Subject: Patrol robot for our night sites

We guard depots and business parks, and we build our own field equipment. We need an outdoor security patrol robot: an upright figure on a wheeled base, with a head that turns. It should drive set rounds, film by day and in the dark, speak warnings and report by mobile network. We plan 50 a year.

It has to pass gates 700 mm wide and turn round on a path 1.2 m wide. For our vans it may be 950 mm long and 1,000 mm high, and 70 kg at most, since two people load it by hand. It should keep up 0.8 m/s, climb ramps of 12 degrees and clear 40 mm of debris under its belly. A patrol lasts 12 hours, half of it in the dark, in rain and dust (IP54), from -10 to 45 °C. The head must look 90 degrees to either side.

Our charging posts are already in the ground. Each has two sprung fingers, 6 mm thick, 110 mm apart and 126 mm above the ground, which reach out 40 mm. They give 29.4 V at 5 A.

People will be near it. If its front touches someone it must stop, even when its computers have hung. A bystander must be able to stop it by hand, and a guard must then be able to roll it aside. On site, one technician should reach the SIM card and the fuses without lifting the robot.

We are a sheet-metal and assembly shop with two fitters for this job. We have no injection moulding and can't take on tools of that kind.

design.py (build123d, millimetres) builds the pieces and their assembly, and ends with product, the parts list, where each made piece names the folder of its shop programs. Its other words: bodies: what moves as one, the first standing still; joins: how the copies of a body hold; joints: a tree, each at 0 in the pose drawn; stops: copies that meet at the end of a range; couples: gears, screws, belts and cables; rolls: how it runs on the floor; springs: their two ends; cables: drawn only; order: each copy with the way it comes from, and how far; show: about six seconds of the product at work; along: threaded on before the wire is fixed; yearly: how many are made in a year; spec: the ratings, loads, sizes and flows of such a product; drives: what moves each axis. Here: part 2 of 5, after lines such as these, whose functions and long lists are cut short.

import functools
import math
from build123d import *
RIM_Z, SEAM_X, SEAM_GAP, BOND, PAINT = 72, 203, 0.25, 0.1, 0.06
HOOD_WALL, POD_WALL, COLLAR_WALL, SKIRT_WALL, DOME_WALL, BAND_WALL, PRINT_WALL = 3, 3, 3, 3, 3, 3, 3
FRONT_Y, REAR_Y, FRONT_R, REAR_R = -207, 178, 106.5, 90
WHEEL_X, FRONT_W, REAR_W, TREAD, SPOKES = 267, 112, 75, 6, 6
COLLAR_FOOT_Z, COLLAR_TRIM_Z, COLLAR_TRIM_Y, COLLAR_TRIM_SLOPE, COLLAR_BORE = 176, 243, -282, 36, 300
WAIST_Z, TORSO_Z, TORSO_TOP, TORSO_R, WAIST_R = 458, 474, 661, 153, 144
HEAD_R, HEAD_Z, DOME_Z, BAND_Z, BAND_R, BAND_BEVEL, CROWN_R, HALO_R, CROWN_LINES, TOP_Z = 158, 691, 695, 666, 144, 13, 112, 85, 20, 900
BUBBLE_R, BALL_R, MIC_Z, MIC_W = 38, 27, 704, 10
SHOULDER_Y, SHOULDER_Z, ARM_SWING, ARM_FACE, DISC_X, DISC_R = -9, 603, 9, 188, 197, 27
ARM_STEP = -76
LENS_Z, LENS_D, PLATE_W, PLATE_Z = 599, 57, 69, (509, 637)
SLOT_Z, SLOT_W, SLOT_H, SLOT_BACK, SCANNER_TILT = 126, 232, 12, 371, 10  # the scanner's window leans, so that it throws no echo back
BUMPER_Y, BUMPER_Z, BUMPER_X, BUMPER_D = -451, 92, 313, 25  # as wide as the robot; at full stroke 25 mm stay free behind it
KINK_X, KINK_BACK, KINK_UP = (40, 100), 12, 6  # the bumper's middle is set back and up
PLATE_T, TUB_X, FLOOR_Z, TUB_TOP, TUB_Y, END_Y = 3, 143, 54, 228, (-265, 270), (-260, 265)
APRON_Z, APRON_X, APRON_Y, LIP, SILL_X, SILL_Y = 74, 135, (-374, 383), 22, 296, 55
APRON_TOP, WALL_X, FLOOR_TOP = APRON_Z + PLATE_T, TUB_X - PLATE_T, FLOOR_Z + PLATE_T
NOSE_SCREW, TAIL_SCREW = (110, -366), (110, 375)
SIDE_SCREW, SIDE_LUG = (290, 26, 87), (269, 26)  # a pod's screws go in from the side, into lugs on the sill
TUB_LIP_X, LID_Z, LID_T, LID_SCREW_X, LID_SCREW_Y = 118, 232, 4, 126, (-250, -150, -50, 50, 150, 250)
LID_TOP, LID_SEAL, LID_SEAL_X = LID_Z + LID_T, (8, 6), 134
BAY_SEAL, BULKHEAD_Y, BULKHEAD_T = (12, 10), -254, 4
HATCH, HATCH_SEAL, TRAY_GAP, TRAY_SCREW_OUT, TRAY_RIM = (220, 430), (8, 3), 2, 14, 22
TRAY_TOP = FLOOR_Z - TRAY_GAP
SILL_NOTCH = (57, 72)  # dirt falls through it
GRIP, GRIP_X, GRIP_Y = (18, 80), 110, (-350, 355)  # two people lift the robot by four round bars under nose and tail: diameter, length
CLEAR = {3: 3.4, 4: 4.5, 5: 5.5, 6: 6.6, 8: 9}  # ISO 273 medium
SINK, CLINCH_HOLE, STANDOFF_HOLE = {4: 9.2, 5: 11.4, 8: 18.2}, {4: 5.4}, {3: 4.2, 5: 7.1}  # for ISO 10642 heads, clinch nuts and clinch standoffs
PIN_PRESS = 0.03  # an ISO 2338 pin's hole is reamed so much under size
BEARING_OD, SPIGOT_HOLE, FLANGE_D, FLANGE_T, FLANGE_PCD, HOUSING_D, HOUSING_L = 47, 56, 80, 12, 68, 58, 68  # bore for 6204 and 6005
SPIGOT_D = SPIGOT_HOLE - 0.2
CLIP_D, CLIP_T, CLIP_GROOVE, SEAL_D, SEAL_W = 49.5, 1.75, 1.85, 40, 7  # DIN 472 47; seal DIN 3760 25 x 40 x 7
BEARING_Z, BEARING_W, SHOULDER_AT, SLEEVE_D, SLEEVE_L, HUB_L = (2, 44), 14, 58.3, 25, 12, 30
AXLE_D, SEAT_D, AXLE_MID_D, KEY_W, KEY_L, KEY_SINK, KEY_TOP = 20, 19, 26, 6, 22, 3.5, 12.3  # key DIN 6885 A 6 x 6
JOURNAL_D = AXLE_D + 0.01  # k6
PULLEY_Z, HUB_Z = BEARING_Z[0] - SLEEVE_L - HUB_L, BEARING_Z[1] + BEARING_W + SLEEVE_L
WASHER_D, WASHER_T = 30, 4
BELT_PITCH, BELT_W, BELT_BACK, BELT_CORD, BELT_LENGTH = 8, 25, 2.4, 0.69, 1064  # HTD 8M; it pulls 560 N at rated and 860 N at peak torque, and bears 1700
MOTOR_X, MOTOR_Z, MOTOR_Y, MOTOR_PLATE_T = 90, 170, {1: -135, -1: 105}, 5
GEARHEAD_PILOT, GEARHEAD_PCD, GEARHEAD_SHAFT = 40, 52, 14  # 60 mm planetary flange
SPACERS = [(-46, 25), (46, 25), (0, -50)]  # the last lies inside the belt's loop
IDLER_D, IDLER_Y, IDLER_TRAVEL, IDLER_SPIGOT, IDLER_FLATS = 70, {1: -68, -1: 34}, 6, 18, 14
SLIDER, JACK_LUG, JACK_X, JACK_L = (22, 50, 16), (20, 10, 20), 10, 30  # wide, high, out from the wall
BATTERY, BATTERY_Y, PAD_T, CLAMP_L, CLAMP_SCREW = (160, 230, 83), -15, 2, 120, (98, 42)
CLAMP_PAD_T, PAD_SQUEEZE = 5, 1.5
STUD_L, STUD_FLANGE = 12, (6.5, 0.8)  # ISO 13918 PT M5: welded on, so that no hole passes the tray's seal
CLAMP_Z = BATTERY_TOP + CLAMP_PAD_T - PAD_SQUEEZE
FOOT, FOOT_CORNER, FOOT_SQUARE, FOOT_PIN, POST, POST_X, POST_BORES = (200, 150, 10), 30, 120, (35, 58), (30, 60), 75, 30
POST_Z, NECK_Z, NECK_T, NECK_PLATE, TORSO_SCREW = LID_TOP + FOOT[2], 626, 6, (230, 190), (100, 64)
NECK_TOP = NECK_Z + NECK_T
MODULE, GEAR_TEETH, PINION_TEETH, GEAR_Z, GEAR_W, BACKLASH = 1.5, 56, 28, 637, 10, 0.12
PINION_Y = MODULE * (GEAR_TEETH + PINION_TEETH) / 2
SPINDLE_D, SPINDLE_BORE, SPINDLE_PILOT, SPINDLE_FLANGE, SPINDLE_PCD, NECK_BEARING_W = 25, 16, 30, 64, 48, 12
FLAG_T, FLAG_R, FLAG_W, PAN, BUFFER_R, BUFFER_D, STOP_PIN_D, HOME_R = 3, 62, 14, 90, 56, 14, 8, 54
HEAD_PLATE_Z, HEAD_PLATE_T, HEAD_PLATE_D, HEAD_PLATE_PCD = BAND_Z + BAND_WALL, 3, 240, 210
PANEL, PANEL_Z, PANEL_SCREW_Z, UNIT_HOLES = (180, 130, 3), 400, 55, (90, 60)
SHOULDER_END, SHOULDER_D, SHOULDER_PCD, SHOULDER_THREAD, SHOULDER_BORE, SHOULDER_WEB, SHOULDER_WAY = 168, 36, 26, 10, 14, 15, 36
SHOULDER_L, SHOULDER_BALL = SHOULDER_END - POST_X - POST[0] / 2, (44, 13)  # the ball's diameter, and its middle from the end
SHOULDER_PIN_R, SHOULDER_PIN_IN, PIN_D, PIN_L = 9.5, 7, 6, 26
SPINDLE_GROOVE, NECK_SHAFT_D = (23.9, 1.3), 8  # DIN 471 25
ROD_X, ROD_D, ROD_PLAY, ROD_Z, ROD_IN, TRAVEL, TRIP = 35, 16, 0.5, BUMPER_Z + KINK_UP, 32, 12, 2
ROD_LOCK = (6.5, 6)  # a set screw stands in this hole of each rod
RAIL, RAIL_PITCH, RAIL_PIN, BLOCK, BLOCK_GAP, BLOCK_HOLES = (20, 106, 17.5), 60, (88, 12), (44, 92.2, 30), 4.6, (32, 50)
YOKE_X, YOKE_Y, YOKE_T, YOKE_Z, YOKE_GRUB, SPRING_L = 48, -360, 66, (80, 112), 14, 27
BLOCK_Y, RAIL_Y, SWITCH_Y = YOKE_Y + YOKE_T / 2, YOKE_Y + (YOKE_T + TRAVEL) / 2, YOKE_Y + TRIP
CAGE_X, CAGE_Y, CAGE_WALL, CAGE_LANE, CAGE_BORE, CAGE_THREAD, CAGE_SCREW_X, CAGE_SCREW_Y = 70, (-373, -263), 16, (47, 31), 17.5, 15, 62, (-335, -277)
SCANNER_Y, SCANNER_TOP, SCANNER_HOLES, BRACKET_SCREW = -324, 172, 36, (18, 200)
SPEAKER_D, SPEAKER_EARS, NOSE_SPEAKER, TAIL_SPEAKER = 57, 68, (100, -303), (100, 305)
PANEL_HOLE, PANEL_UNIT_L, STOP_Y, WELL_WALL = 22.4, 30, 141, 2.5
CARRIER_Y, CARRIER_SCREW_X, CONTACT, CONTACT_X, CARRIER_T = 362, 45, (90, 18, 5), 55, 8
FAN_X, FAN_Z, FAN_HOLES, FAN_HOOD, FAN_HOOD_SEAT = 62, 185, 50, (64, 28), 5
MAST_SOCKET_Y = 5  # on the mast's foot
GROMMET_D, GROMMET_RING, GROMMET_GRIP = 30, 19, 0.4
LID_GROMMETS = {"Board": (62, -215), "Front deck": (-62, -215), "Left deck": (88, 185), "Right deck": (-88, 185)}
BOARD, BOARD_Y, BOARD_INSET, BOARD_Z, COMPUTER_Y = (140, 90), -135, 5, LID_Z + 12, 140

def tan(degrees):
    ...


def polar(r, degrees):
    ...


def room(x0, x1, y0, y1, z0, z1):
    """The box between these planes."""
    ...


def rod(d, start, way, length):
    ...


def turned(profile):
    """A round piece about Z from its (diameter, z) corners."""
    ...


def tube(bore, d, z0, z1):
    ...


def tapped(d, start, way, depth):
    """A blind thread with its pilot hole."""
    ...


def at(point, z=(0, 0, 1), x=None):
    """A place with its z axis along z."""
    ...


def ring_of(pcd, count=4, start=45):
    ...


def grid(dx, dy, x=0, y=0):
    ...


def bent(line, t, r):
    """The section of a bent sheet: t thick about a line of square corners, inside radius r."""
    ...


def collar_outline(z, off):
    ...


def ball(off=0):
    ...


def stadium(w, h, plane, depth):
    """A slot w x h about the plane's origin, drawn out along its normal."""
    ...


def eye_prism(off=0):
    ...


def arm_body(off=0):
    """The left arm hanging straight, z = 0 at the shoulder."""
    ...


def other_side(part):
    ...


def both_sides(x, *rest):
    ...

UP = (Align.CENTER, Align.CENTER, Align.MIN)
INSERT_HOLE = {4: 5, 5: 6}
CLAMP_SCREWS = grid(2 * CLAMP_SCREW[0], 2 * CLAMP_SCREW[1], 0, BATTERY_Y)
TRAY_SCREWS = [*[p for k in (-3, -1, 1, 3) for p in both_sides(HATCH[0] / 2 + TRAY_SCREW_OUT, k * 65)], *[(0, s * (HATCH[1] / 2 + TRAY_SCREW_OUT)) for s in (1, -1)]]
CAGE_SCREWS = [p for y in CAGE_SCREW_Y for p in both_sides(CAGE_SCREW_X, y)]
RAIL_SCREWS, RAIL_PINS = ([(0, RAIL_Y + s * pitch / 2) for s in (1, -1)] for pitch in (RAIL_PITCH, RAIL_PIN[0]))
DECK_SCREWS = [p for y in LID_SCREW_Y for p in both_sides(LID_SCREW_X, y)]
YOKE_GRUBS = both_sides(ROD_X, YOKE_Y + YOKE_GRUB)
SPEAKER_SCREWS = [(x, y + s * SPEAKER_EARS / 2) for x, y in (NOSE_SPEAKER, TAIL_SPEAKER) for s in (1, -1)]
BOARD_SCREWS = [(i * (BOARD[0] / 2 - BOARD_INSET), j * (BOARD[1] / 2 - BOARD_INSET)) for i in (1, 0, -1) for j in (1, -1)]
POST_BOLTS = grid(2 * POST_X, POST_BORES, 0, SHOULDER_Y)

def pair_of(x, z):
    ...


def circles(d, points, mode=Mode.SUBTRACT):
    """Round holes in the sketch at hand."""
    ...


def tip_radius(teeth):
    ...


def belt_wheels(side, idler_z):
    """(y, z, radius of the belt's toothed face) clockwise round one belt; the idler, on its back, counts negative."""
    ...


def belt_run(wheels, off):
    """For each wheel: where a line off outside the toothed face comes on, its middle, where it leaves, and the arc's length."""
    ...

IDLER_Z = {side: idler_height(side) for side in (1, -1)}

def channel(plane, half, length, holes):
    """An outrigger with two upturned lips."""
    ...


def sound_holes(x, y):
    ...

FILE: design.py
def make_front_apron():
    return channel(Plane.XZ.offset(-END_Y[0]), APRON_X, END_Y[0] - APRON_Y[0],
                   [(CLEAR[5] + 0.5, both_sides(*NOSE_SCREW)), (CLEAR[5], CAGE_SCREWS), (CLEAR[6], RAIL_SCREWS), (PIN_D - PIN_PRESS, RAIL_PINS), (12, YOKE_GRUBS), (6, sound_holes(*NOSE_SPEAKER)), (3, SPEAKER_SCREWS[:2])])


def make_rear_apron():
    return channel(Plane.XZ.offset(-APRON_Y[1]), APRON_X, APRON_Y[1] - END_Y[1],
                   [(CLEAR[5] + 0.5, both_sides(*TAIL_SCREW)), (CLEAR[5], both_sides(CARRIER_SCREW_X, CARRIER_Y - 12)), (6, sound_holes(*TAIL_SPEAKER)), (3, SPEAKER_SCREWS[2:])])


def make_sill():
    """Its lugs are plug-welded through two holes."""
    x, y = SIDE_LUG
    with BuildPart() as sill:
        add(channel(Plane.YZ.offset(TUB_X), SILL_Y, SILL_X - TUB_X, [(7, [(x, y), (x, -y)])]))
        with BuildSketch(Plane.XY.offset(APRON_Z)):
            with Locations((TUB_X, 0)):
                RectangleRounded(2 * SILL_NOTCH[0], SILL_NOTCH[1], 20)
        extrude(amount=PLATE_T, mode=Mode.SUBTRACT)
    return sill.part


def make_grip():
    d, length = GRIP
    with BuildPart() as grip:
        Cylinder(d / 2, length)
    return grip.part


def make_battery_tray():
    with BuildPart() as tray:
        with BuildSketch(Plane.XY.offset(TRAY_TOP)):
            RectangleRounded(HATCH[0] + 2 * TRAY_RIM, HATCH[1] + 2 * TRAY_RIM, 20)
            circles(CLEAR[5] + 0.5, TRAY_SCREWS)
        extrude(amount=-PLATE_T)
    return tray.part


def make_tray_seal():
    """Drawn free; the floor squeezes it by a third."""
    wide, thick = HATCH_SEAL
    with BuildPart() as seal:
        with BuildSketch(Plane.XY.offset(TRAY_TOP)):
            RectangleRounded(HATCH[0] + 2 + 2 * wide, HATCH[1] + 2 + 2 * wide, 16 + wide)
            RectangleRounded(HATCH[0] + 2, HATCH[1] + 2, 16, mode=Mode.SUBTRACT)
        extrude(amount=thick)
    return seal.part


def make_battery_stop():
    with BuildPart() as stop:
        with BuildSketch(Plane.XZ) as outline:
            Rectangle(120, 25, align=(Align.CENTER, Align.MIN))
            fillet(outline.vertices().group_by(Axis.Y)[-1], 6)
        extrude(amount=PLATE_T / 2, both=True)
    return stop.part


def make_battery_clamp():
    x, top, foot = BATTERY[0] / 2 + CLAMP_PAD_T - PAD_SQUEEZE + PLATE_T / 2, CLAMP_Z + PLATE_T / 2, TRAY_TOP + PLATE_T / 2
    end = CLAMP_SCREW[0] + 9
    with BuildPart() as clamp:
        with BuildSketch(Plane.XZ.offset(-BATTERY_Y)):
            add(bent([(-end, foot), (-x, foot), (-x, top), (x, top), (x, foot), (end, foot)], PLATE_T, PLATE_T))
        extrude(amount=CLAMP_L / 2, both=True)
        with BuildSketch():
            circles(STUD_FLANGE[0] + 0.5, CLAMP_SCREWS, Mode.ADD)
            circles(CLEAR[4], grid(*UNIT_HOLES, 0, BATTERY_Y), Mode.ADD)
        extrude(amount=200, mode=Mode.SUBTRACT)
    return clamp.part


def make_floor_pad():
    with BuildPart() as pad:
        with BuildSketch():
            RectangleRounded(BATTERY[0] - 6, BATTERY[1] - 16, 8)
        extrude(amount=PAD_T)
    return pad.part


def make_clamp_pad():
    """One on the battery's top and one on each side. Drawn free; the clamp squeezes it."""
    with BuildPart() as pad:
        with BuildSketch():
            RectangleRounded(UNIT_HOLES[0] - 20, CLAMP_L - 10, 8)
        extrude(amount=CLAMP_PAD_T)
    return pad.part


def bay_floor(off):
    """What the collar's lower edge and the bulkhead enclose, off outside the collar's inner face and the bulkhead's middle."""
    with BuildSketch() as floor:
        add(Face(collar_outline(COLLAR_TRIM_Z, off - COLLAR_WALL).moved(Pos(0, 0, -COLLAR_TRIM_Z))))
        with Locations((0, BULKHEAD_Y - off)):
            Rectangle(600, 600, align=(Align.CENTER, Align.MIN), mode=Mode.INTERSECT)
    return floor.sketch


def make_deck():
    """Its wings reach out under the collar's edge."""
    with BuildPart() as deck:
        with BuildSketch(Plane.XY.offset(LID_Z)):
            with Locations((0, sum(TUB_Y) / 2)):
                RectangleRounded(2 * TUB_X, TUB_Y[1] - TUB_Y[0], 8)
            add(bay_floor(BAY_SEAL[0] / 2 + 1))
            circles(GROMMET_D, LID_GROMMETS.values())
            circles(CLEAR[5] + 0.5, DECK_SCREWS)
            circles(CLEAR[6], grid(FOOT_SQUARE, FOOT_SQUARE) + both_sides(*FOOT_PIN))
            circles(STANDOFF_HOLE[3], [(u, BOARD_Y + v) for u, v in BOARD_SCREWS])
            circles(CLEAR[4], grid(*UNIT_HOLES, 0, COMPUTER_Y))
        extrude(amount=LID_T)
    return deck.part


def make_deck_seal():
    """Outside the screws on the flanges, and centred on the end plates. Drawn free; the deck squeezes it by a third."""
    (wide, thick), length = LID_SEAL, END_Y[1] - END_Y[0] - PLATE_T
    with BuildPart() as seal:
        with BuildSketch(Plane.XY.offset(LID_Z)):
            with Locations((0, sum(END_Y) / 2)):
                RectangleRounded(2 * LID_SEAL_X + wide, length + wide, 3)
                Rectangle(2 * LID_SEAL_X - wide, length - wide, mode=Mode.SUBTRACT)
        extrude(amount=-thick)
    return seal.part


def make_bay_seal():
    """Drawn free; the collar squeezes it by 3."""
    wide, thick = BAY_SEAL
    with BuildPart() as seal:
        with BuildSketch(Plane.XY.offset(LID_TOP)):
            add(bay_floor(wide / 2))
            add(bay_floor(-wide / 2), mode=Mode.SUBTRACT)
        extrude(amount=thick)
    return seal.part


def make_fan_hood():
    """Open only downward, so that no spray meets the filter; z = 0 on the fan, y up."""
    side, depth = FAN_HOOD
    half, screws = side / 2 - PRINT_WALL, [(k * FAN_HOLES / 2, k * FAN_HOLES / 2) for k in (1, -1)]
    with BuildPart() as hood:
        with BuildSketch():
            RectangleRounded(side, side, 5)
        extrude(amount=depth)
        add(room(-half, half, -side, half, PRINT_WALL, depth - PRINT_WALL), mode=Mode.SUBTRACT)
        add(rod(54, (0, 0, 0), (0, 0, 1), PRINT_WALL), mode=Mode.SUBTRACT)
        with Locations(*screws):
            Cylinder(6.5, depth, align=UP)
        with Locations(*[(x, y, depth) for x, y in screws]):
            CounterBoreHole(CLEAR[4] / 2, 4.25, depth - FAN_HOOD_SEAT)
    return hood.part


# ================================================================ wheel drive
def make_bearing_housing():
    with BuildPart() as housing:
        add(turned([(SPIGOT_D - 1, -PLATE_T), (SPIGOT_D, 0.5 - PLATE_T), (SPIGOT_D, 0), (FLANGE_D - 1, 0), (FLANGE_D, 0.5), (FLANGE_D, FLANGE_T - 0.5), (FLANGE_D - 1, FLANGE_T),
                    (HOUSING_D, FLANGE_T), (HOUSING_D, HOUSING_L - 1), (HOUSING_D - 2, HOUSING_L), (SEAL_D + 1, HOUSING_L), (SEAL_D, HOUSING_L - 1), (SEAL_D, SHOULDER_AT),
                    (BEARING_OD, SHOULDER_AT), (BEARING_OD, BEARING_Z[0]), (CLIP_D, BEARING_Z[0]), (CLIP_D, BEARING_Z[0] - CLIP_GROOVE),
                    (BEARING_OD, BEARING_Z[0] - CLIP_GROOVE), (BEARING_OD, 0.7 - PLATE_T), (BEARING_OD + 1.4, -PLATE_T)]))
        with Locations(*ring_of(FLANGE_PCD)):
            Cylinder(3, 2 * FLANGE_T, mode=Mode.SUBTRACT)
    return housing.part


AXLE_MID = (BEARING_Z[0] + BEARING_Z[1] + BEARING_W) / 2
AXLE_HALF, KEY_AT, AXLE_THREAD = HUB_Z + HUB_L - 1 - AXLE_MID, HUB_Z + HUB_L / 2 - AXLE_MID, 20


def make_axle():
    """Alike at both ends; z = 0 in its middle."""
    seat, step, shoulder = SEAT_D - 0.03, HUB_Z - 1 - AXLE_MID, BEARING_Z[1] - AXLE_MID
    end = [(AXLE_MID_D, shoulder), (JOURNAL_D, shoulder), (JOURNAL_D, step - 1), (seat, step), (seat, AXLE_HALF - 0.7), (seat - 1.4, AXLE_HALF),
           (8, AXLE_HALF), (8, AXLE_HALF - AXLE_THREAD), (6.8, AXLE_HALF - AXLE_THREAD), (6.8, AXLE_HALF - AXLE_THREAD - 4), (0, AXLE_HALF - AXLE_THREAD - 6)]
    with BuildPart() as axle:
        add(turned(end + [(d, -z) for d, z in end[::-1]]))
        with BuildSketch(Plane.YZ.offset(SEAT_D / 2 - KEY_SINK)):
            with Locations((0, KEY_AT), (0, -KEY_AT)):
                SlotOverall(KEY_L, KEY_W, rotation=90)
        extrude(amount=10, mode=Mode.SUBTRACT)
    return axle.part


def make_sleeve():
    bore = AXLE_D + 0.05
    return turned([(bore + 1, 0), (SLEEVE_D, 0), (SLEEVE_D, SLEEVE_L - 1), (SLEEVE_D - 1, SLEEVE_L), (bore, SLEEVE_L), (bore, 0.5)])


def make_end_washer():
    with BuildPart() as washer:
        Cylinder(WASHER_D / 2, WASHER_T, align=UP)
        Hole(8.4 / 2)
    return washer.part


# Wheels: z = 0 is the hub's inner face.
WHEEL_FACE, HUB_D, SPOKE_W, SPOKE_T, SPOKE_SWEEP, RIM_WALL, CAST_DRAFT = WHEEL_X - TUB_X - HUB_Z, 54, 22, 14, 20, 7, 1.5
HUB_RECESS, SPOKE_SLOT, SPOKE_DRAFT, BARREL_DRAFT, CAST_STOCK, CAST_R = WASHER_D + 4, 9, 2, 1.2, 2.5, 2.2


def wheel_blank(r, width, stock=0):
    """The casting: barrel, hub and swept twin spokes, with stock on the faces that are turned."""
    d, face, back = 2 * (r - TREAD), WHEEL_FACE + stock, WHEEL_FACE - width - stock
    inside = lambda z: d - 2 * RIM_WALL + 2 * (WHEEL_FACE - z) * tan(BARREL_DRAFT)
    hub = lambda z: HUB_D - 2 * (WHEEL_FACE - z) * tan(CAST_DRAFT)
    grow = 2 * (face - back) * tan(BARREL_DRAFT) if stock else 0
    web, line = WHEEL_FACE - SPOKE_T, Edge.make_three_point_arc(polar(18, 0), polar(d / 4 + 8, SPOKE_SWEEP * 0.3), polar(d / 2, SPOKE_SWEEP))
    with BuildPart() as blank:
        with BuildSketch(Plane.XZ) as section:
            Polygon((0, -stock), (hub(-stock) / 2, -stock), (hub(web) / 2, web), (inside(web) / 2, web), (inside(back) / 2, back), (d / 2 + stock, back),
                    (d / 2 + stock + grow / 2, face), (0, face), align=None)
            fillet(section.vertices().filter_by(lambda v: abs(v.Y - web) < 0.01), CAST_R)
        revolve(axis=Axis.Z)
        with BuildSketch(Plane.XY.offset(web - 1)) as windows:
            Circle(inside(web) / 2 - CAST_R - 0.3)  # a lip carries the barrel's fillet
            Circle(hub(web) / 2 + CAST_R + 1, mode=Mode.SUBTRACT)
            for k in range(SPOKES):
                SlotArc(line, SPOKE_W, rotation=k * 360 / SPOKES, mode=Mode.SUBTRACT)
            fillet(windows.vertices(), CAST_R + 1)
            for k in range(SPOKES):
                SlotArc(Edge.make_three_point_arc(line @ 0.28, line @ 0.52, line @ 0.76), SPOKE_SLOT, rotation=k * 360 / SPOKES)
        extrude(amount=SPOKE_T + CAST_STOCK + 2, taper=SPOKE_DRAFT, mode=Mode.SUBTRACT)
    return blank.part


def wheel(r, width):
    with BuildPart() as piece:
        add(wheel_blank(r, width))
        add(turned([(0, -1), (SEAT_D + 3, -1), (SEAT_D, 0.5), (SEAT_D, HUB_L), (HUB_RECESS, HUB_L), (HUB_RECESS, WHEEL_FACE + 1), (0, WHEEL_FACE + 1)]), mode=Mode.SUBTRACT)
        add(room(0, KEY_TOP, -KEY_W / 2, KEY_W / 2, -1, HUB_L + 1), mode=Mode.SUBTRACT)
    return piece.part


def make_front_wheel():
    return wheel(FRONT_R, FRONT_W)


def make_rear_wheel():
    return wheel(REAR_R, REAR_W)


def tyre(r, width):
    with BuildPart() as piece:
        add(tube(2 * (r - TREAD), 2 * r, WHEEL_FACE - width, WHEEL_FACE))
        fillet(piece.edges().filter_by(GeomType.CIRCLE).group_by(SortBy.RADIUS)[-1], 5)
    return piece.part


def make_front_tyre():
    return tyre(FRONT_R, FRONT_W)


def make_rear_tyre():
    return tyre(REAR_R, REAR_W)


def make_motor_plate():
    """z = 0 on the gearhead's face, y up."""
    with BuildPart() as plate:
        with BuildSketch() as outline:
            Polygon((-56, 35), (-56, 10), (-12, -60), (12, -60), (56, 10), (56, 35), align=None)
            fillet(outline.vertices(), 9)
            circles(GEARHEAD_PILOT + 0.2, [(0, 0)])
            circles(CLEAR[5], ring_of(GEARHEAD_PCD))
            circles(CLEAR[6], SPACERS)
        extrude(amount=MOTOR_PLATE_T)
    return plate.part


def pulley(teeth, bore, key_w, key_top, grub=False):
    r = tip_radius(teeth)
    with BuildPart() as piece:
        with BuildSketch(Plane.XY.offset(2)):
            Circle(r)
            circles(5.3, ring_of(2 * r - 1.8, teeth, 0))
        extrude(amount=HUB_L - 4)
        for z in (0, HUB_L - 2):
            add(rod(2 * r + 6, (0, 0, z), (0, 0, 1), 2))
        add(rod(bore, (0, 0, 0), (0, 0, 1), HUB_L), mode=Mode.SUBTRACT)
        add(room(0, key_top, -key_w / 2, key_w / 2, 0, HUB_L), mode=Mode.SUBTRACT)
        if grub:
            add(rod(5, (0, 0, GRUB_AT), (0, 1, 0), 40), mode=Mode.SUBTRACT)
    return piece.part


GRUB_AT, BRAKE_PLUG = 12, (34, -152)
PULLEY_X = TUB_X + PULLEY_Z


def belt(side):
    """Drawn by its back; its teeth are left off."""
    with BuildPart() as piece:
        with BuildSketch(Plane.YZ):
            for off, mode in ((BELT_BACK, Mode.ADD), (0, Mode.SUBTRACT)):
                run = belt_run(belt_wheels(side, IDLER_Z[side]), off)
                add(Face(Wire([e for a, b in zip(run, run[1:] + run[:1]) for e in (Edge.make_three_point_arc(*a[:3]), Edge.make_line(a[2], b[0]))])), mode=mode)
        extrude(amount=BELT_W / 2, both=True)
    return piece.part


def make_gearmotor():
    """Gearhead, motor, brake and encoder; z = 0 on the flange."""
    with BuildPart() as motor:
        add(turned([(0, -62), (60, -62), (60, 0), (GEARHEAD_PILOT, 0), (GEARHEAD_PILOT, 3), (17.2, 3), (17.2, -20), (0, -20)]))
        with BuildSketch(Plane.XY.offset(-52)) as frame:
            Rectangle(60, 60)
            chamfer(frame.vertices(), 7)
        extrude(amount=-82)
        add(turned([(0, -134), (57, -134), (57, -170), (48, -170), (48, -188), (0, -188)]))
        add(room(-10, 10, 28, 40, -130, -100))  # plugs
        add(room(-8, 8, 26, BRAKE_PLUG[0], BRAKE_PLUG[1] - 8, BRAKE_PLUG[1] + 8))
        for x, y in ring_of(GEARHEAD_PCD):
            add(rod(5, (x, y, 0), (0, 0, -1), 10), mode=Mode.SUBTRACT)
    return motor.part


def make_gearmotor_shaft():
    """With its 5 x 5 key."""
    with BuildPart() as shaft:
        add(turned([(0, -20), (17, -20), (17, PULLEY_X - MOTOR_X), (GEARHEAD_SHAFT, PULLEY_X - MOTOR_X), (GEARHEAD_SHAFT, 37.5), (GEARHEAD_SHAFT - 1, 38), (0, 38)]))
        add(stadium(20, 5, Plane((4, 0, 26), x_dir=(0, 0, 1), z_dir=(1, 0, 0)), 5))
    return shaft.part


def make_motor_spacer():
    return tube(6.5, 14, 0, WALL_X - MOTOR_X - MOTOR_PLATE_T)


IDLER_THREAD = (0.5 - PLATE_T, 22)


def make_idler_stud():
    """z = 0 on the tub's inner face."""
    start, end = IDLER_THREAD
    with BuildPart() as stud:
        add(turned([(8, start), (IDLER_SPIGOT, start), (IDLER_SPIGOT, 0), (28, 0), (28, 7), (15, 7), (15, 37), (20, 37), (20, 39), (0, 39), (0, end), (8, end)]))
        for side in (1, -1):
            add(room(-10, 10, -2, 2, start, 0).moved(Pos(0, side * (IDLER_FLATS / 2 + 2))), mode=Mode.SUBTRACT)
    return stud.part


def make_idler_roller():
    return tube(15.1, IDLER_D, 7.1, 36.9)


def make_idler_slider():
    """Covers the slot; z = 0 on the tub's outer face, y up."""
    with BuildPart() as slider:
        Box(*SLIDER, align=UP)
        Hole(CLEAR[8] / 2)
    return slider.part


def make_jack_lug():
    """z = 0 on the tub's outer face, y up."""
    with BuildPart() as lug:
        Box(*JACK_LUG, align=UP)
        add(rod(6, (0, -JACK_LUG[1] / 2, JACK_X), (0, 1, 0), JACK_LUG[1]), mode=Mode.SUBTRACT)
    return lug.part


# ================================================================ bumper, nose and tail
def bumper_line():
    """The tube's corners in its own plane: x along it, y toward the kink."""
    depth, end = math.hypot(KINK_BACK, KINK_UP), BUMPER_X - CAP_FLOOR
    return [(-end, 0), (-KINK_X[1], 0), (-KINK_X[0], depth), (KINK_X[0], depth), (KINK_X[1], 0), (end, 0)]


BUMPER_WALL, BUMPER_BEND = 4, 60


def make_bumper_tube():
    with BuildPart() as piece:
        with BuildLine() as line:
            FilletPolyline(*bumper_line(), radius=BUMPER_BEND)
        with BuildSketch(Plane.YZ.offset(bumper_line()[0][0])):
            Circle(BUMPER_D / 2)
            Circle(BUMPER_D / 2 - BUMPER_WALL, mode=Mode.SUBTRACT)
        sweep(path=line.wire())
    return piece.part


CAP_L, CAP_D, CAP_KNOB, CAP_NECK, CAP_FLOOR = 51, 38, 25, 33, 8


def make_bumper_cap():
    """z = 0 at its outer end. Its bore leaves room for an elastic bond."""
    bore = BUMPER_D + 0.4
    with BuildPart() as cap:
        add(turned([(0, 0), (CAP_D, 0), (CAP_D, CAP_KNOB - 2.5), (CAP_NECK, CAP_KNOB), (CAP_NECK, CAP_L - 1), (CAP_NECK - 2, CAP_L), (bore + 2, CAP_L), (bore, CAP_L - 1), (bore, CAP_FLOOR), (0, CAP_FLOOR)]))
        fillet(cap.edges().filter_by(GeomType.CIRCLE).sort_by(Axis.Z)[0], 5)
    return cap.part


ROD_START = BUMPER_Y + KINK_BACK + BUMPER_D / 2
ROD_L = YOKE_Y + ROD_IN - ROD_START


ROD_LOCK_AT = YOKE_Y + YOKE_GRUB - ROD_START


def make_bumper_rod():
    with BuildPart() as piece:
        add(turned([(0, 0), (ROD_D - 3, 0), (ROD_D, 1.5), (ROD_D, ROD_L - 1), (ROD_D - 2, ROD_L), (0, ROD_L)]))
        add(rod(ROD_LOCK[0], (0, ROD_D / 2, ROD_LOCK_AT), (0, -1, 0), ROD_LOCK[1]), mode=Mode.SUBTRACT)
    return piece.part


def cage_window():
    """Room for the yoke's travel between two stop faces, and a bay for each switch."""
    side, back, bay = CAGE_X - CAGE_WALL, YOKE_Y + YOKE_T + TRAVEL, 8.6
    half = [(side - bay, YOKE_Y), (side - bay, YOKE_Y - bay), (side, YOKE_Y - bay), (side, back)]
    with BuildSketch() as window:
        Polygon(*half, *[(-x, y) for x, y in half[::-1]], align=None)
        fillet(window.vertices(), 4.2)
    return window.sketch


def make_bumper_cage():
    """Stops the yoke both ways, seats the springs and holds the switches."""
    with BuildPart() as cage:
        add(room(-CAGE_X, CAGE_X, *CAGE_Y, APRON_TOP, YOKE_Z[1]))
        extrude(cage_window(), YOKE_Z[1], dir=(0, 0, 1), mode=Mode.SUBTRACT)
        add(room(-CAGE_LANE[0] / 2, CAGE_LANE[0] / 2, *CAGE_Y, APRON_TOP, APRON_TOP + CAGE_LANE[1]), mode=Mode.SUBTRACT)  # for rail and block
        for side in (1, -1):
            add(rod(CAGE_BORE, (side * ROD_X, CAGE_Y[0], ROD_Z), (0, 1, 0), YOKE_Y + YOKE_T + SPRING_L - CAGE_Y[0]), mode=Mode.SUBTRACT)
            add(rod(8, (side * YOKE_X, SWITCH_Y, ROD_Z), (side, 0, 0), 30), mode=Mode.SUBTRACT)
        for x, y in CAGE_SCREWS:
            add(tapped(5, (x, y, APRON_TOP), (0, 0, 1), CAGE_THREAD), mode=Mode.SUBTRACT)
    return cage.part


BLOCK_SCREWS, BLOCK_TOP, SADDLE_W = grid(*BLOCK_HOLES, 0, BLOCK_Y), APRON_TOP + BLOCK[2], BLOCK[0] + 0.2


def make_yoke():
    """Sits astride the rail's block; the rods bottom in it."""
    with BuildPart() as yoke:
        add(room(-YOKE_X, YOKE_X, YOKE_Y, YOKE_Y + YOKE_T, *YOKE_Z))
        add(room(-SADDLE_W / 2, SADDLE_W / 2, *CAGE_Y, APRON_TOP, BLOCK_TOP), mode=Mode.SUBTRACT)
        for x, y in YOKE_GRUBS:
            add(rod(ROD_D + ROD_PLAY, (x, YOKE_Y, ROD_Z), (0, 1, 0), ROD_IN), mode=Mode.SUBTRACT)
            add(rod(6, (x, y, ROD_Z), (0, 0, -1), 20), mode=Mode.SUBTRACT)
        with Locations(*[(x, y, YOKE_Z[1]) for x, y in BLOCK_SCREWS]):
            CounterSinkHole(CLEAR[5] / 2, SINK[5] / 2, YOKE_Z[1] - BLOCK_TOP, counter_sink_angle=90)
    return yoke.part


def make_rail():
    with BuildPart() as rail:
        add(room(-RAIL[0] / 2, RAIL[0] / 2, RAIL_Y - RAIL[1] / 2, RAIL_Y + RAIL[1] / 2, APRON_TOP, APRON_TOP + RAIL[2]))
        for side in (1, -1):  # ball tracks
            add(rod(5, (side * (RAIL[0] / 2 + 1), RAIL_Y - RAIL[1] / 2, APRON_TOP + 12), (0, 1, 0), RAIL[1]), mode=Mode.SUBTRACT)
        with BuildSketch(Plane.XY.offset(APRON_TOP)):
            circles(6, RAIL_SCREWS + RAIL_PINS[1:], Mode.ADD)
            with Locations(RAIL_PINS[0]):  # the rear pin finds a slot, so that the pitch needn't match
                SlotOverall(PIN_D + 2, PIN_D, rotation=90)
        extrude(amount=10, mode=Mode.SUBTRACT)
    return rail.part


def make_rail_block():
    with BuildPart() as block:
        add(room(-BLOCK[0] / 2, BLOCK[0] / 2, BLOCK_Y - BLOCK[1] / 2, BLOCK_Y + BLOCK[1] / 2, APRON_TOP + BLOCK_GAP, BLOCK_TOP))
        add(room(-RAIL[0] / 2 - 0.05, RAIL[0] / 2 + 0.05, BLOCK_Y - BLOCK[1], BLOCK_Y + BLOCK[1], APRON_TOP, APRON_TOP + RAIL[2] + 0.05), mode=Mode.SUBTRACT)
        for side in (1, -1):  # ball rows
            add(rod(4.9, (side * (RAIL[0] / 2 + 1), BLOCK_Y - BLOCK[1] / 2, APRON_TOP + 12), (0, 1, 0), BLOCK[1]))
        for x, y in BLOCK_SCREWS:
            add(rod(5, (x, y, BLOCK_TOP), (0, 0, -1), 6), mode=Mode.SUBTRACT)
    return block.part


SPRING_WIRE, SPRING_OD, SPRING_COILS, SPRING_FREE = 1.3, 16, 5, 39


def make_bumper_spring():
    return tube(SPRING_OD - 2 * SPRING_WIRE, SPRING_OD, 0, SPRING_L)


def make_scanner_bracket():
    y, z = END_Y[0] - PLATE_T / 2, SCANNER_TOP + PLATE_T / 2
    with BuildPart() as bracket:
        with BuildSketch(Plane.YZ):
            add(bent([(SCANNER_Y - 25, z), (y, z), (y, BRACKET_SCREW[1] + 10)], PLATE_T, PLATE_T))
        extrude(amount=30, both=True)
        for x, v in grid(SCANNER_HOLES, SCANNER_HOLES, 0, SCANNER_Y):
            add(rod(CLEAR[4], (x, v, SCANNER_TOP), (0, 0, 1), PLATE_T), mode=Mode.SUBTRACT)
        for x, v in both_sides(*BRACKET_SCREW):
            add(rod(CLEAR[5], (x, END_Y[0], v), (0, -1, 0), PLATE_T), mode=Mode.SUBTRACT)
    return bracket.part


def make_scanner():
    """Hangs head down; z = 0 is its scan plane."""
    top = SCANNER_TOP - SLOT_Z
    with BuildPart() as scanner:
        add(turned([(0, -12), (40, -12), (46, 12), (0, 12)]))
        with BuildSketch(Plane.XY.offset(12)):
            RectangleRounded(50, 50, 5)
        extrude(amount=top - 12)
        for x, y in grid(SCANNER_HOLES, SCANNER_HOLES):
            add(rod(4, (x, y, top), (0, 0, -1), 8), mode=Mode.SUBTRACT)
    return scanner.part


CONTACT_SCREWS = [(s * CONTACT_X + k * 30, SLOT_Z) for s in (1, -1) for k in (1, -1)]

def make_contact_carrier():
    half, top = CONTACT_X + CONTACT[0] / 2 + 3, SLOT_Z + CONTACT[1] / 2 + 3
    with BuildPart() as carrier:
        add(room(-half, half, CARRIER_Y - CARRIER_T, CARRIER_Y, SLOT_Z - 14, top))
        for x in (CARRIER_SCREW_X, -CARRIER_SCREW_X):
            add(room(x - 9, x + 9, CARRIER_Y - 22, CARRIER_Y - 2, APRON_TOP, SLOT_Z - 8))
            add(rod(INSERT_HOLE[5], (x, CARRIER_Y - 12, APRON_TOP), (0, 0, 1), 12), mode=Mode.SUBTRACT)
        for x, z in CONTACT_SCREWS:
            add(rod(CLEAR[4], (x, CARRIER_Y, z), (0, -1, 0), CARRIER_T), mode=Mode.SUBTRACT)
    return carrier.part


def make_charge_contact():
    with BuildPart() as contact:
        with BuildSketch():
            RectangleRounded(*CONTACT[:2], 3)
            circles(4, [(30, 0), (-30, 0)])
        extrude(amount=CONTACT[2])
    return contact.part


# ================================================================ mast and neck
SOCKET_SCREWS = pair_of(0, MAST_SOCKET_Y)


def make_mast_foot():
    """Passes through the skirt, so that the upper body lifts out whole. Two pins find its place on the deck."""
    with BuildPart() as foot:
        with BuildSketch():
            RectangleRounded(*FOOT[:2], FOOT_CORNER)
            circles(6, grid(FOOT_SQUARE, FOOT_SQUARE))
            circles(PIN_D - PIN_PRESS, both_sides(*FOOT_PIN))
        extrude(amount=FOOT[2])
        for d, points in ((8, POST_BOLTS), (4, SOCKET_SCREWS)):
            with Locations(*[at((x, y, 0), (0, 0, -1)) for x, y in points]):
                CounterSinkHole(CLEAR[d] / 2, SINK[d] / 2, counter_sink_angle=90)
    return foot.part


def post_section():
    """Outline of a 30 x 60 profile with six 8 mm T-slots."""
    slot = [(0, 4), (-2, 4), (-2, 8.2), (-4.5, 8.2), (-9, 3.7), (-9, -3.7), (-4.5, -8.2), (-2, -8.2), (-2, -4), (0, -4)]
    w, h, b = POST[0] / 2, POST[1] / 2, POST_BORES / 2
    half = [(w, -h), *[(w + u, -b - v) for u, v in slot], *[(w + u, b - v) for u, v in slot], (w, h), *[(v, h + u) for u, v in slot]]
    return half + [(-x, -y) for x, y in half]


POST_L, POST_THREAD = NECK_Z - POST_Z, 20
POST_PIN = Vector(0, *polar(SHOULDER_PIN_R, 90 - ARM_SWING)) + (0, 0, SHOULDER_Z - POST_Z)


def make_mast_post():
    with BuildPart() as post:
        with BuildSketch():
            Polygon(*post_section(), align=None)
            circles(6.8, [(0, POST_BORES / 2), (0, -POST_BORES / 2)])
        extrude(amount=POST_L)
        for y in (POST_BORES / 2, -POST_BORES / 2):
            for z, way in ((0, 1), (POST_L, -1)):
                add(rod(8, (0, y, z), (0, 0, way), POST_THREAD), mode=Mode.SUBTRACT)
        add(rod(8, (-POST[0], 0, SHOULDER_Z - POST_Z), (1, 0, 0), 2 * POST[0]), mode=Mode.SUBTRACT)
        add(rod(4.1, POST_PIN - (POST[0], 0, 0), (1, 0, 0), 2 * POST[0]), mode=Mode.SUBTRACT)
    return post.part


def make_mast_panel():
    with BuildPart() as panel:
        with BuildSketch():
            RectangleRounded(*PANEL[:2], 8)
            circles(CLEAR[5], grid(2 * POST_X, 2 * PANEL_SCREW_Z))
            circles(CLEAR[4], grid(*UNIT_HOLES))
            RectangleRounded(60, 36, 8, mode=Mode.SUBTRACT)
        extrude(amount=PANEL[2])
    return panel.part


BUFFER_ANGLE = PAN + 2 + math.degrees(math.asin((FLAG_W + BUFFER_D) / 2 / BUFFER_R))
BUFFERS = [polar(BUFFER_R, -90 + s * BUFFER_ANGLE) for s in (1, -1)]
NECK_MOTOR_SCREWS = [(x, PINION_Y + y) for x, y in ring_of(35)]
TORSO_SCREWS = grid(2 * TORSO_SCREW[0], 2 * TORSO_SCREW[1])


def make_neck_plate():
    with BuildPart() as plate:
        with BuildSketch():
            RectangleRounded(*NECK_PLATE, 40)
            circles(SPIGOT_HOLE, [(0, 0)])
            circles(25.2, [(0, PINION_Y)])
            circles(CLEAR[6], ring_of(FLANGE_PCD))
            circles(CLEAR[8], POST_BOLTS)
            circles(CLEAR[4], NECK_MOTOR_SCREWS)
            circles(4, TORSO_SCREWS)
            circles(STOP_PIN_D - PIN_PRESS, BUFFERS)
            circles(8, [(0, -HOME_R)])
            circles(34, grid(116, 124))
        extrude(amount=NECK_T)
    return plate.part


# The neck's housing hangs under its plate, so its z counts down from NECK_Z.
NECK_BEARINGS = (NECK_Z - BEARING_Z[0] - NECK_BEARING_W, NECK_Z - SHOULDER_AT)
NECK_SPACER_L = NECK_BEARINGS[0] - NECK_BEARINGS[1] - NECK_BEARING_W - 0.2
SPINDLE_SEAT, FLANGE_Z, SPINDLE_END = NECK_BEARINGS[0] + NECK_BEARING_W - 0.2, GEAR_Z + GEAR_W + FLAG_T, NECK_BEARINGS[1] - 6


def make_spindle():
    d, pilot, top, groove = SPINDLE_D - 0.02, SPINDLE_PILOT - 0.04, HEAD_PLATE_Z + HEAD_PLATE_T, NECK_BEARINGS[1]
    floor, wide = SPINDLE_GROOVE
    with BuildPart() as spindle:
        add(turned([(SPINDLE_BORE + 2, SPINDLE_END), (d - 2, SPINDLE_END), (d, SPINDLE_END + 1), (d, groove - wide), (floor, groove - wide), (floor, groove), (d, groove),
                    (d, SPINDLE_SEAT), (pilot - 1, SPINDLE_SEAT), (pilot, SPINDLE_SEAT + 0.5), (pilot, FLANGE_Z), (SPINDLE_FLANGE, FLANGE_Z), (SPINDLE_FLANGE, HEAD_PLATE_Z),
                    (pilot, HEAD_PLATE_Z), (pilot, top - 0.5), (pilot - 1, top), (SPINDLE_BORE + 2, top), (SPINDLE_BORE, top - 1), (SPINDLE_BORE, SPINDLE_END + 1)]))
        for x, y in ring_of(SPINDLE_PCD):
            add(rod(4, (x, y, FLANGE_Z), (0, 0, 1), 30), mode=Mode.SUBTRACT)
    return spindle.part


def make_neck_spacer():
    return tube(SPINDLE_D + 0.2, SPINDLE_PILOT, 0, NECK_SPACER_L)


def make_neck_outer_spacer():
    return tube(BEARING_OD - 5, BEARING_OD - 0.2, 0, NECK_SPACER_L)


def gear_outline(teeth):
    """Involute teeth of 20 degrees, one centred on +X."""
    r = MODULE * teeth / 2
    base, root, tip = r * math.cos(math.radians(20)), r - 1.25 * MODULE, r + MODULE
    involute = lambda at_r: math.degrees(math.tan(a := math.acos(min(base / at_r, 1))) - a)
    half = lambda at_r: 90 / teeth - math.degrees(BACKLASH / 2 / r) + involute(r) - involute(at_r)
    radii, edges = (root, r, tip + 0.1), []  # the blank gives the tips
    for k in range(teeth):
        a = k * 360 / teeth
        up, down = [polar(q, a - half(q)) for q in radii], [polar(q, a + half(q)) for q in radii[::-1]]
        edges += [Edge.make_three_point_arc(*up), Edge.make_line(up[-1], down[0]), Edge.make_three_point_arc(*down), Edge.make_line(down[-1], polar(root, a + 360 / teeth - half(root)))]
    return Face(Wire(edges))


def gear_blank():
    tip = MODULE * (GEAR_TEETH + 2)
    return turned([(SPINDLE_PILOT, 0), (tip, 0), (tip, GEAR_W), (SPINDLE_PILOT + 1, GEAR_W), (SPINDLE_PILOT, GEAR_W - 0.5)])


def make_neck_gear():
    with BuildPart() as gear:
        add(gear_blank())
        extrude(gear_outline(GEAR_TEETH), GEAR_W, mode=Mode.INTERSECT)
        with Locations(*[at((x, y, 0), (0, 0, -1)) for x, y in ring_of(SPINDLE_PCD)]):
            CounterSinkHole(CLEAR[4] / 2, SINK[4] / 2, counter_sink_angle=90)
    return gear.part


PINION_W, PINION_HUB, PINION_L, PINION_GRUB = GEAR_W + 2, 20, 20, 16


def pinion_blank():
    tip, bore = MODULE * (PINION_TEETH + 2), NECK_SHAFT_D
    return turned([(bore + 1, 0), (tip, 0), (tip, PINION_W), (PINION_HUB, PINION_W), (PINION_HUB, PINION_L), (bore, PINION_L), (bore, 0.5)])


def make_neck_pinion():
    with BuildPart() as pinion:
        add(pinion_blank())
        extrude(gear_outline(PINION_TEETH), PINION_L, mode=Mode.INTERSECT)
        add(rod(4, (0, 0, PINION_GRUB), (1, 0, 0), PINION_HUB), mode=Mode.SUBTRACT)
    return pinion.part


def make_stop_flag():
    with BuildPart() as flag:
        with BuildSketch() as outline:
            Circle(SPINDLE_FLANGE / 2)
            Rectangle(FLAG_W, FLAG_R, align=(Align.CENTER, Align.MAX))
            fillet(outline.vertices().filter_by(lambda v: v.Y < -1), 3)
            circles(SPINDLE_PILOT + 0.3, [(0, 0)])
            circles(CLEAR[4], ring_of(SPINDLE_PCD))
        extrude(amount=FLAG_T)
    return flag.part


def make_neck_motor():
    """z = 0 on its face."""
    with BuildPart() as motor:
        add(turned([(0, -140), (36, -140), (36, -126), (42, -126), (42, -61), (40, -61), (40, -59), (42, -59), (42, 0), (25, 0), (25, 2), (8.1, 2), (8.1, -12), (0, -12)]))
        for x, y in ring_of(35):
            add(rod(4, (x, y, 0), (0, 0, -1), 8), mode=Mode.SUBTRACT)
    return motor.part


def make_neck_motor_shaft():
    with BuildPart() as shaft:
        add(rod(NECK_SHAFT_D, (0, 0, -12), (0, 0, 1), 42))
        add(room(3, 5, -4, 4, 14, 30), mode=Mode.SUBTRACT)
    return shaft.part


def make_shoulder():
    """z = 0 on the post; only its ball shows."""
    end, neck, middle = SHOULDER_L, SHOULDER_NECK, SHOULDER_L - SHOULDER_BALL[1]
    with BuildPart() as shoulder:
        with BuildSketch(Plane.XZ):
            with BuildLine():
                Polyline((SHOULDER_D / 2, middle + 8), (SHOULDER_D / 2, end - 0.5), (SHOULDER_D / 2 - 0.5, end), (SHOULDER_BORE / 2, end), (SHOULDER_BORE / 2, SHOULDER_WEB),
                         (CLEAR[8] / 2, SHOULDER_WEB), (CLEAR[8] / 2, 0), (neck / 2, 0), (neck / 2, middle - 12), (SHOULDER_D / 2, middle - 8))
                ThreePointArc((SHOULDER_D / 2, middle - 8), (SHOULDER_BALL[0] / 2, middle), (SHOULDER_D / 2, middle + 8))
            make_face()
        revolve(axis=Axis.Z)
        for x, y in ring_of(SHOULDER_PCD, 3, 0):
            add(tapped(4, (x, y, end), (0, 0, -1), SHOULDER_THREAD), mode=Mode.SUBTRACT)
        add(rod(6, (0, 0, SHOULDER_WAY), (-1, 0, 0), 20), mode=Mode.SUBTRACT)  # cable way
        with Locations((SHOULDER_PIN_R, 0)):  # a pin keeps the arm from turning
            add(turned([(0, 0), (4 - PIN_PRESS, 0), (4 - PIN_PRESS, SHOULDER_PIN_IN + 2), (0, SHOULDER_PIN_IN + 3.2)]), mode=Mode.SUBTRACT)
    return shoulder.part


# ================================================================ torso and arms
# The waist ring floats: the torso centres it and presses it on a foam ring, which slides on the skirt and takes up the shell's errors of some millimetres.
WAIST_GAP, WAIST_SEAL = 6, (12, 8)
RING_Z = WAIST_Z + WAIST_GAP
WAIST_H, WAIST_LAND, WAIST_SPIGOT, WAIST_LEAD, WAIST_BORE = 20, TORSO_Z - RING_Z, TORSO_R - PRINT_WALL - 0.6, 4, 260


def make_waist_ring():
    return turned([(WAIST_BORE, 0), (2 * WAIST_R, 0), (2 * TORSO_R, TORSO_R - WAIST_R), (2 * TORSO_R, WAIST_LAND), (2 * WAIST_SPIGOT, WAIST_LAND), (2 * WAIST_SPIGOT, WAIST_H - WAIST_LEAD),
                   (2 * (WAIST_SPIGOT - WAIST_LEAD), WAIST_H), (WAIST_BORE, WAIST_H)])


def drum(off=0):
    return rod(2 * (TORSO_R + off), (0, 0, TORSO_Z - 5), (0, 0, 1), 200)


def chest_prism(off=0, start=130):
    return stadium(PLATE_W + 2 * off, PLATE_Z[1] - PLATE_Z[0] + 2 * off, Plane((0, -start, sum(PLATE_Z) / 2), x_dir=(1, 0, 0), z_dir=(0, -1, 0)), 50)


CAMERA_Y, CAMERA_EARS = -140, 54
CHEST_STOP = (-152.5, 543.5)  # the front stop button's seat, under the camera: y, z
NECK_HOLE, RAIN_LIP = SPINDLE_FLANGE + 8, 3.5
SHOULDER_HOLE, SHOULDER_NECK, SHOULDER_SEAL_X, SHOULDER_SEAL = 45, 28, 134, (3, 7)  # the halves close on a foam strip round each shoulder: thickness, width
LAP_GAP, LAP_T, LAP_L, LAP_SEAL = 1, 2.5, 10, (1.5, 6)  # the front half laps under the rear half, with a foam strip between


@functools.cache
def torso():
    inner = TORSO_R - PRINT_WALL
    with BuildPart() as shell:
        with BuildSketch(Plane.XZ) as wall:
            Polygon((inner, TORSO_Z), (TORSO_R, TORSO_Z), (TORSO_R, TORSO_TOP), (NECK_HOLE / 2, TORSO_TOP), (NECK_HOLE / 2, TORSO_TOP - PRINT_WALL),
                    (inner, TORSO_TOP - PRINT_WALL), (inner, TORSO_Z + 19), (inner - 10, TORSO_Z + 19), (inner - 10, TORSO_Z + 16), (inner, TORSO_Z + 16), align=None)
            fillet(wall.vertices().sort_by_distance((TORSO_R, TORSO_TOP, 0))[0], 7)
            fillet(wall.vertices().sort_by_distance((inner, TORSO_TOP - PRINT_WALL, 0))[0], 4)
        revolve(axis=Axis.Z)
        add(tube(NECK_HOLE, NECK_HOLE + 2 * PRINT_WALL, TORSO_TOP, TORSO_TOP + RAIN_LIP))
        for x, y in TORSO_SCREWS:
            add(rod(16, (x, y, NECK_TOP), (0, 0, 1), TORSO_TOP - NECK_TOP - 1))
            add(rod(9, (x, y, NECK_TOP + 5), (0, 0, 1), 30), mode=Mode.SUBTRACT)
            add(rod(CLEAR[4], (x, y, NECK_TOP), (0, 0, 1), 30), mode=Mode.SUBTRACT)
        for angle in (45, 135, 225, 315):  # ribs
            add(room(inner - 8, inner + 1, -1.25, 1.25, TORSO_Z + 17, TORSO_TOP - 4).rotate(Axis.Z, angle))
        for side in (1, -1):
            place, bore, start = at((0, SHOULDER_Y, SHOULDER_Z), (side, 0, 0)), SHOULDER_NECK + 2 * (SHOULDER_SEAL[0] - 1), SHOULDER_SEAL_X - 1
            add(rod(SHOULDER_HOLE + 2 * PRINT_WALL, (0, 0, start), (0, 0, 1), 30).moved(place) & drum(-1))
            add(turned([(0, start), (bore, start), (bore, start + 9), (SHOULDER_HOLE, start + 14), (SHOULDER_HOLE, 170), (0, 170)]).moved(place), mode=Mode.SUBTRACT)
    return shell.part


def torso_room(off):
    """The inside of the torso, off further in."""
    with BuildPart() as inside:
        add(rod(2 * (TORSO_R - PRINT_WALL - off), (0, 0, TORSO_Z), (0, 0, 1), TORSO_TOP - PRINT_WALL - off - TORSO_Z))
        fillet(inside.edges().sort_by(Axis.Z)[-1], max(4 - off, 1))
    return inside.part


def along_seam(outer, inner, y0, y1):
    """A strip that follows the inside of the torso up both sides and over the top to the neck."""
    sleeve = SHOULDER_HOLE + 2 * PRINT_WALL + 0.6
    with BuildPart() as strip:
        add(torso_room(outer))
        add(torso_room(inner), mode=Mode.SUBTRACT)
        add(room(-200, 200, SHOULDER_Y + y0, SHOULDER_Y + y1, TORSO_Z + 20, 900), mode=Mode.INTERSECT)
        add(rod(NECK_HOLE + 1, (0, 0, TORSO_Z), (0, 0, 1), 300), mode=Mode.SUBTRACT)
        add(stadium(3 * sleeve, sleeve, Plane((-200, SHOULDER_Y + sleeve, SHOULDER_Z), x_dir=(0, 1, 0), z_dir=(1, 0, 0)), 400), mode=Mode.SUBTRACT)
    return strip.part


def make_front_torso():
    with BuildPart() as half:
        add(torso())
        add(room(-200, 200, SHOULDER_Y - 0.1, 200, 0, 900), mode=Mode.SUBTRACT)
        add(along_seam(LAP_GAP, LAP_GAP + LAP_T, -7, LAP_L))
        add(along_seam(-1, LAP_GAP + 1, -6, -1))
        add(chest_prism(SEAM_GAP), mode=Mode.SUBTRACT)
    return half.part


@functools.cache
def lap_seals():
    """Drawn free: the two side strips, then the two over the top."""
    strips = along_seam(LAP_GAP - LAP_SEAL[0], LAP_GAP, LAP_L - 1 - LAP_SEAL[1], LAP_L - 1).solids()
    return sorted(strips, key=lambda strip: (strip.center().Z > SHOULDER_Z, -strip.center().X))


def make_rear_torso():
    with BuildPart() as half:
        add(torso())
        add(room(-200, 200, -200, SHOULDER_Y + 0.1, 0, 900), mode=Mode.SUBTRACT)
        add(rod(LENS_D + 2 * BOND, (0, 120, LENS_Z), (0, 1, 0), 50), mode=Mode.SUBTRACT)
    return half.part


def make_stop_well():
    """The round patch on the back."""
    with BuildPart() as flange:  # bonded behind the torso's wall
        add(rod(LENS_D + 10, (0, STOP_Y - PRINT_WALL, LENS_Z), (0, 1, 0), 30))
        add(drum(-PRINT_WALL - BOND), mode=Mode.INTERSECT)
    with BuildPart() as well:
        add(rod(LENS_D, (0, STOP_Y, LENS_Z), (0, 1, 0), 30))
        add(drum(), mode=Mode.INTERSECT)
        add(flange.part)
        add(turned([(0, -5), (PANEL_HOLE, -5), (PANEL_HOLE, 0), (LENS_D - 2 * WELL_WALL - 3, 0), (LENS_D - 2 * WELL_WALL, 14), (0, 14)]).moved(at((0, STOP_Y, LENS_Z), (0, 1, 0))), mode=Mode.SUBTRACT)
    return well.part


WINDOW_Y, WINDOW_T = -149, 2


def make_chest_plate():
    with BuildPart() as flange:  # bonded behind the torso's wall
        add(chest_prism(5))
        add(drum(-PRINT_WALL - BOND), mode=Mode.INTERSECT)
    with BuildPart() as plate:
        add(chest_prism())
        add(drum(0.8), mode=Mode.INTERSECT)
        add(flange.part)
        add(drum(-2 * PRINT_WALL), mode=Mode.SUBTRACT)
        add(rod(LENS_D + 7, (0, CAMERA_Y + 2, LENS_Z), (0, -1, 0), 10))
        add(rod(LENS_D + 2 * BOND, (0, WINDOW_Y, LENS_Z), (0, -1, 0), 10), mode=Mode.SUBTRACT)
        add(rod(36, (0, -120, LENS_Z), (0, -1, 0), 40), mode=Mode.SUBTRACT)
        for x in (CAMERA_EARS / 2, -CAMERA_EARS / 2):
            add(rod(2.3, (x, CAMERA_Y + 2, LENS_Z), (0, -1, 0), 9), mode=Mode.SUBTRACT)
        # flat seats for the stop button and its nut
        add(turned([(0, -30), (38, -30), (38, -PRINT_WALL), (PANEL_HOLE, -PRINT_WALL), (PANEL_HOLE, 0), (31, 0), (31, 10), (0, 10)]).moved(at((0, *CHEST_STOP), (0, -1, 0))), mode=Mode.SUBTRACT)
    return plate.part


def make_chest_window():
    with BuildPart() as window:
        Cylinder(LENS_D / 2, WINDOW_T, align=UP)
    return window.part


ARM_RECESS, ARM_FLOOR = 52, 176


@functools.cache
def make_left_arm():
    with BuildPart() as scoop:  # the flat round the disc
        with BuildSketch(Plane.YZ.offset(ARM_FACE)):
            with Locations((0, ARM_STEP + 80)):
                RectangleRounded(120, 160, 45)
        extrude(amount=25, taper=-30)
    with BuildPart() as hollow:
        add(arm_body(-PRINT_WALL))
        add(scoop.part.moved(Pos(-PRINT_WALL, 0, -2)), mode=Mode.SUBTRACT)
        add(rod(ARM_RECESS + 8, (140, 0, 0), (1, 0, 0), 80), mode=Mode.SUBTRACT)
    with BuildPart() as arm:
        add(arm_body())
        add(scoop.part, mode=Mode.SUBTRACT)
        add(hollow.part, mode=Mode.SUBTRACT)
        add(turned([(0, 140), (46, 140), (46, SHOULDER_END - 7), (SHOULDER_D + 0.3, SHOULDER_END - 3), (SHOULDER_D + 0.3, SHOULDER_END), (0, SHOULDER_END)]).rotate(Axis.Y, 90), mode=Mode.SUBTRACT)
        add(turned([(0, ARM_FLOOR), (ARM_RECESS, ARM_FLOOR), (ARM_RECESS, ARM_FACE - 2), (ARM_RECESS + 2, ARM_FACE + 1), (0, ARM_FACE + 1)]).rotate(Axis.Y, 90), mode=Mode.SUBTRACT)
        add(rod(10, (150, 0, 0), (1, 0, 0), 40), mode=Mode.SUBTRACT)
        for z, y in ring_of(SHOULDER_PCD, 3, 0):
            add(rod(CLEAR[4], (150, y, z), (1, 0, 0), 40), mode=Mode.SUBTRACT)
        for z in (-50, -150):  # powder and drain holes
            add(rod(6, (150, 0, z), (1, 0, 0), 24), mode=Mode.SUBTRACT)
    return arm.part


def make_right_arm():
    return other_side(make_left_arm())


DISC_T, RING_L, RING_GROOVE, RING_CORD = 2, 9, (48, 3.15, -5), 2.5  # groove for an O-ring 47 x 2.5: floor, width, middle


def make_shoulder_ring():
    """z = 0 on the arm's flat. An O-ring holds and seals it; it is prised off to reach the arm's screws."""
    fit, top, (floor, wide, middle) = ARM_RECESS - 0.6, DISC_X - ARM_FACE, RING_GROOVE
    groove = [(fit, middle - wide / 2), (floor, middle - wide / 2), (floor, middle + wide / 2), (fit, middle + wide / 2)]
    return turned([(44, -RING_L), (fit - 1.4, -RING_L), (fit, 0.7 - RING_L), *groove, (fit, 0),
                   (2 * DISC_R + 12, 0), (2 * DISC_R + 12, 2), (2 * DISC_R + 3, top), (2 * DISC_R + 0.2, top), (2 * DISC_R + 0.2, top - DISC_T), (44, top - DISC_T)])


def make_shoulder_disc():
    with BuildPart() as disc:
        Cylinder(DISC_R, DISC_T, align=UP)
    return disc.part


# ================================================================ head
DOME_RIM = math.sqrt(HEAD_R ** 2 - (DOME_Z - HEAD_Z) ** 2)
LUG_ANGLES, BAND_BORE = (45, 135, 225, 315), SPINDLE_FLANGE + 2
LUG_SCREW = (BAND_R + BAND_BEVEL / 2 - 1, BAND_Z + BAND_BEVEL / 2 - 1)  # radius and height on the bevel
DOME_SEAL, DRAIN_PCD, DRAIN_D = (2, 1.4), 268, 4  # a foam strip seals the dome's rim: free, squeezed; the band drains outside the torso's rain lip


def band_body(off=0, top=DOME_Z - SEAM_GAP):
    nudge = off * tan(22.5)
    return turned([(0, BAND_Z - off), (2 * (BAND_R + nudge), BAND_Z - off), (2 * (BAND_R + BAND_BEVEL + off), BAND_Z + BAND_BEVEL - nudge),
                   (2 * (BAND_R + BAND_BEVEL + off + (top - BAND_Z - BAND_BEVEL) * tan(3)), top), (0, top)])


def lug_place(angle):
    """On the band's bevel, z pointing out and down."""
    return Rot(0, 0, angle) * at((LUG_SCREW[0], 0, LUG_SCREW[1]), (1, 0, -1), (0, 1, 0))


def make_head_band():
    with BuildPart() as band:
        add(band_body(0, DOME_Z - DOME_SEAL[1]))
        add(band_body(-BAND_WALL, DOME_Z + 1), mode=Mode.SUBTRACT)
        add(rod(BAND_BORE, (0, 0, BAND_Z), (0, 0, 1), 10), mode=Mode.SUBTRACT)
        for x, y in ring_of(HEAD_PLATE_PCD, 4, 0):
            add(rod(CLEAR[4], (x, y, BAND_Z), (0, 0, 1), 10), mode=Mode.SUBTRACT)
        for x, y in ring_of(DRAIN_PCD, 4, 0):
            add(rod(DRAIN_D, (x, y, BAND_Z), (0, 0, 1), 10), mode=Mode.SUBTRACT)
        for angle in LUG_ANGLES:
            add(rod(CLEAR[4], (0, 0, 1), (0, 0, -1), 6).moved(lug_place(angle)), mode=Mode.SUBTRACT)
    return band.part


def make_head_plate():
    with BuildPart() as plate:
        with BuildSketch():
            Circle(HEAD_PLATE_D / 2)
            circles(SPINDLE_PILOT + 0.2, [(0, 0)])
            circles(CLEAR[4], ring_of(SPINDLE_PCD))
            circles(CLINCH_HOLE[4], ring_of(HEAD_PLATE_PCD, 4, 0))
            circles(64, ring_of(150))
        extrude(amount=HEAD_PLATE_T)
    return plate.part


def make_dome():
    with BuildPart() as dome:
        add(ball())
        add(ball(-DOME_WALL), mode=Mode.SUBTRACT)
        split(bisect_by=Plane.XY.offset(DOME_Z))
        add(rod(2 * CROWN_R, (0, 0, HEAD_Z), (0, 0, 1), 200), mode=Mode.SUBTRACT)
        add(eye_prism(SEAM_GAP), mode=Mode.SUBTRACT)
        with BuildSketch(Plane.XZ.offset(140)):
            with Locations((0, MIC_Z)):
                RectangleRounded(MIC_W, MIC_W, 2)
        extrude(amount=30, mode=Mode.SUBTRACT)
    return dome.part
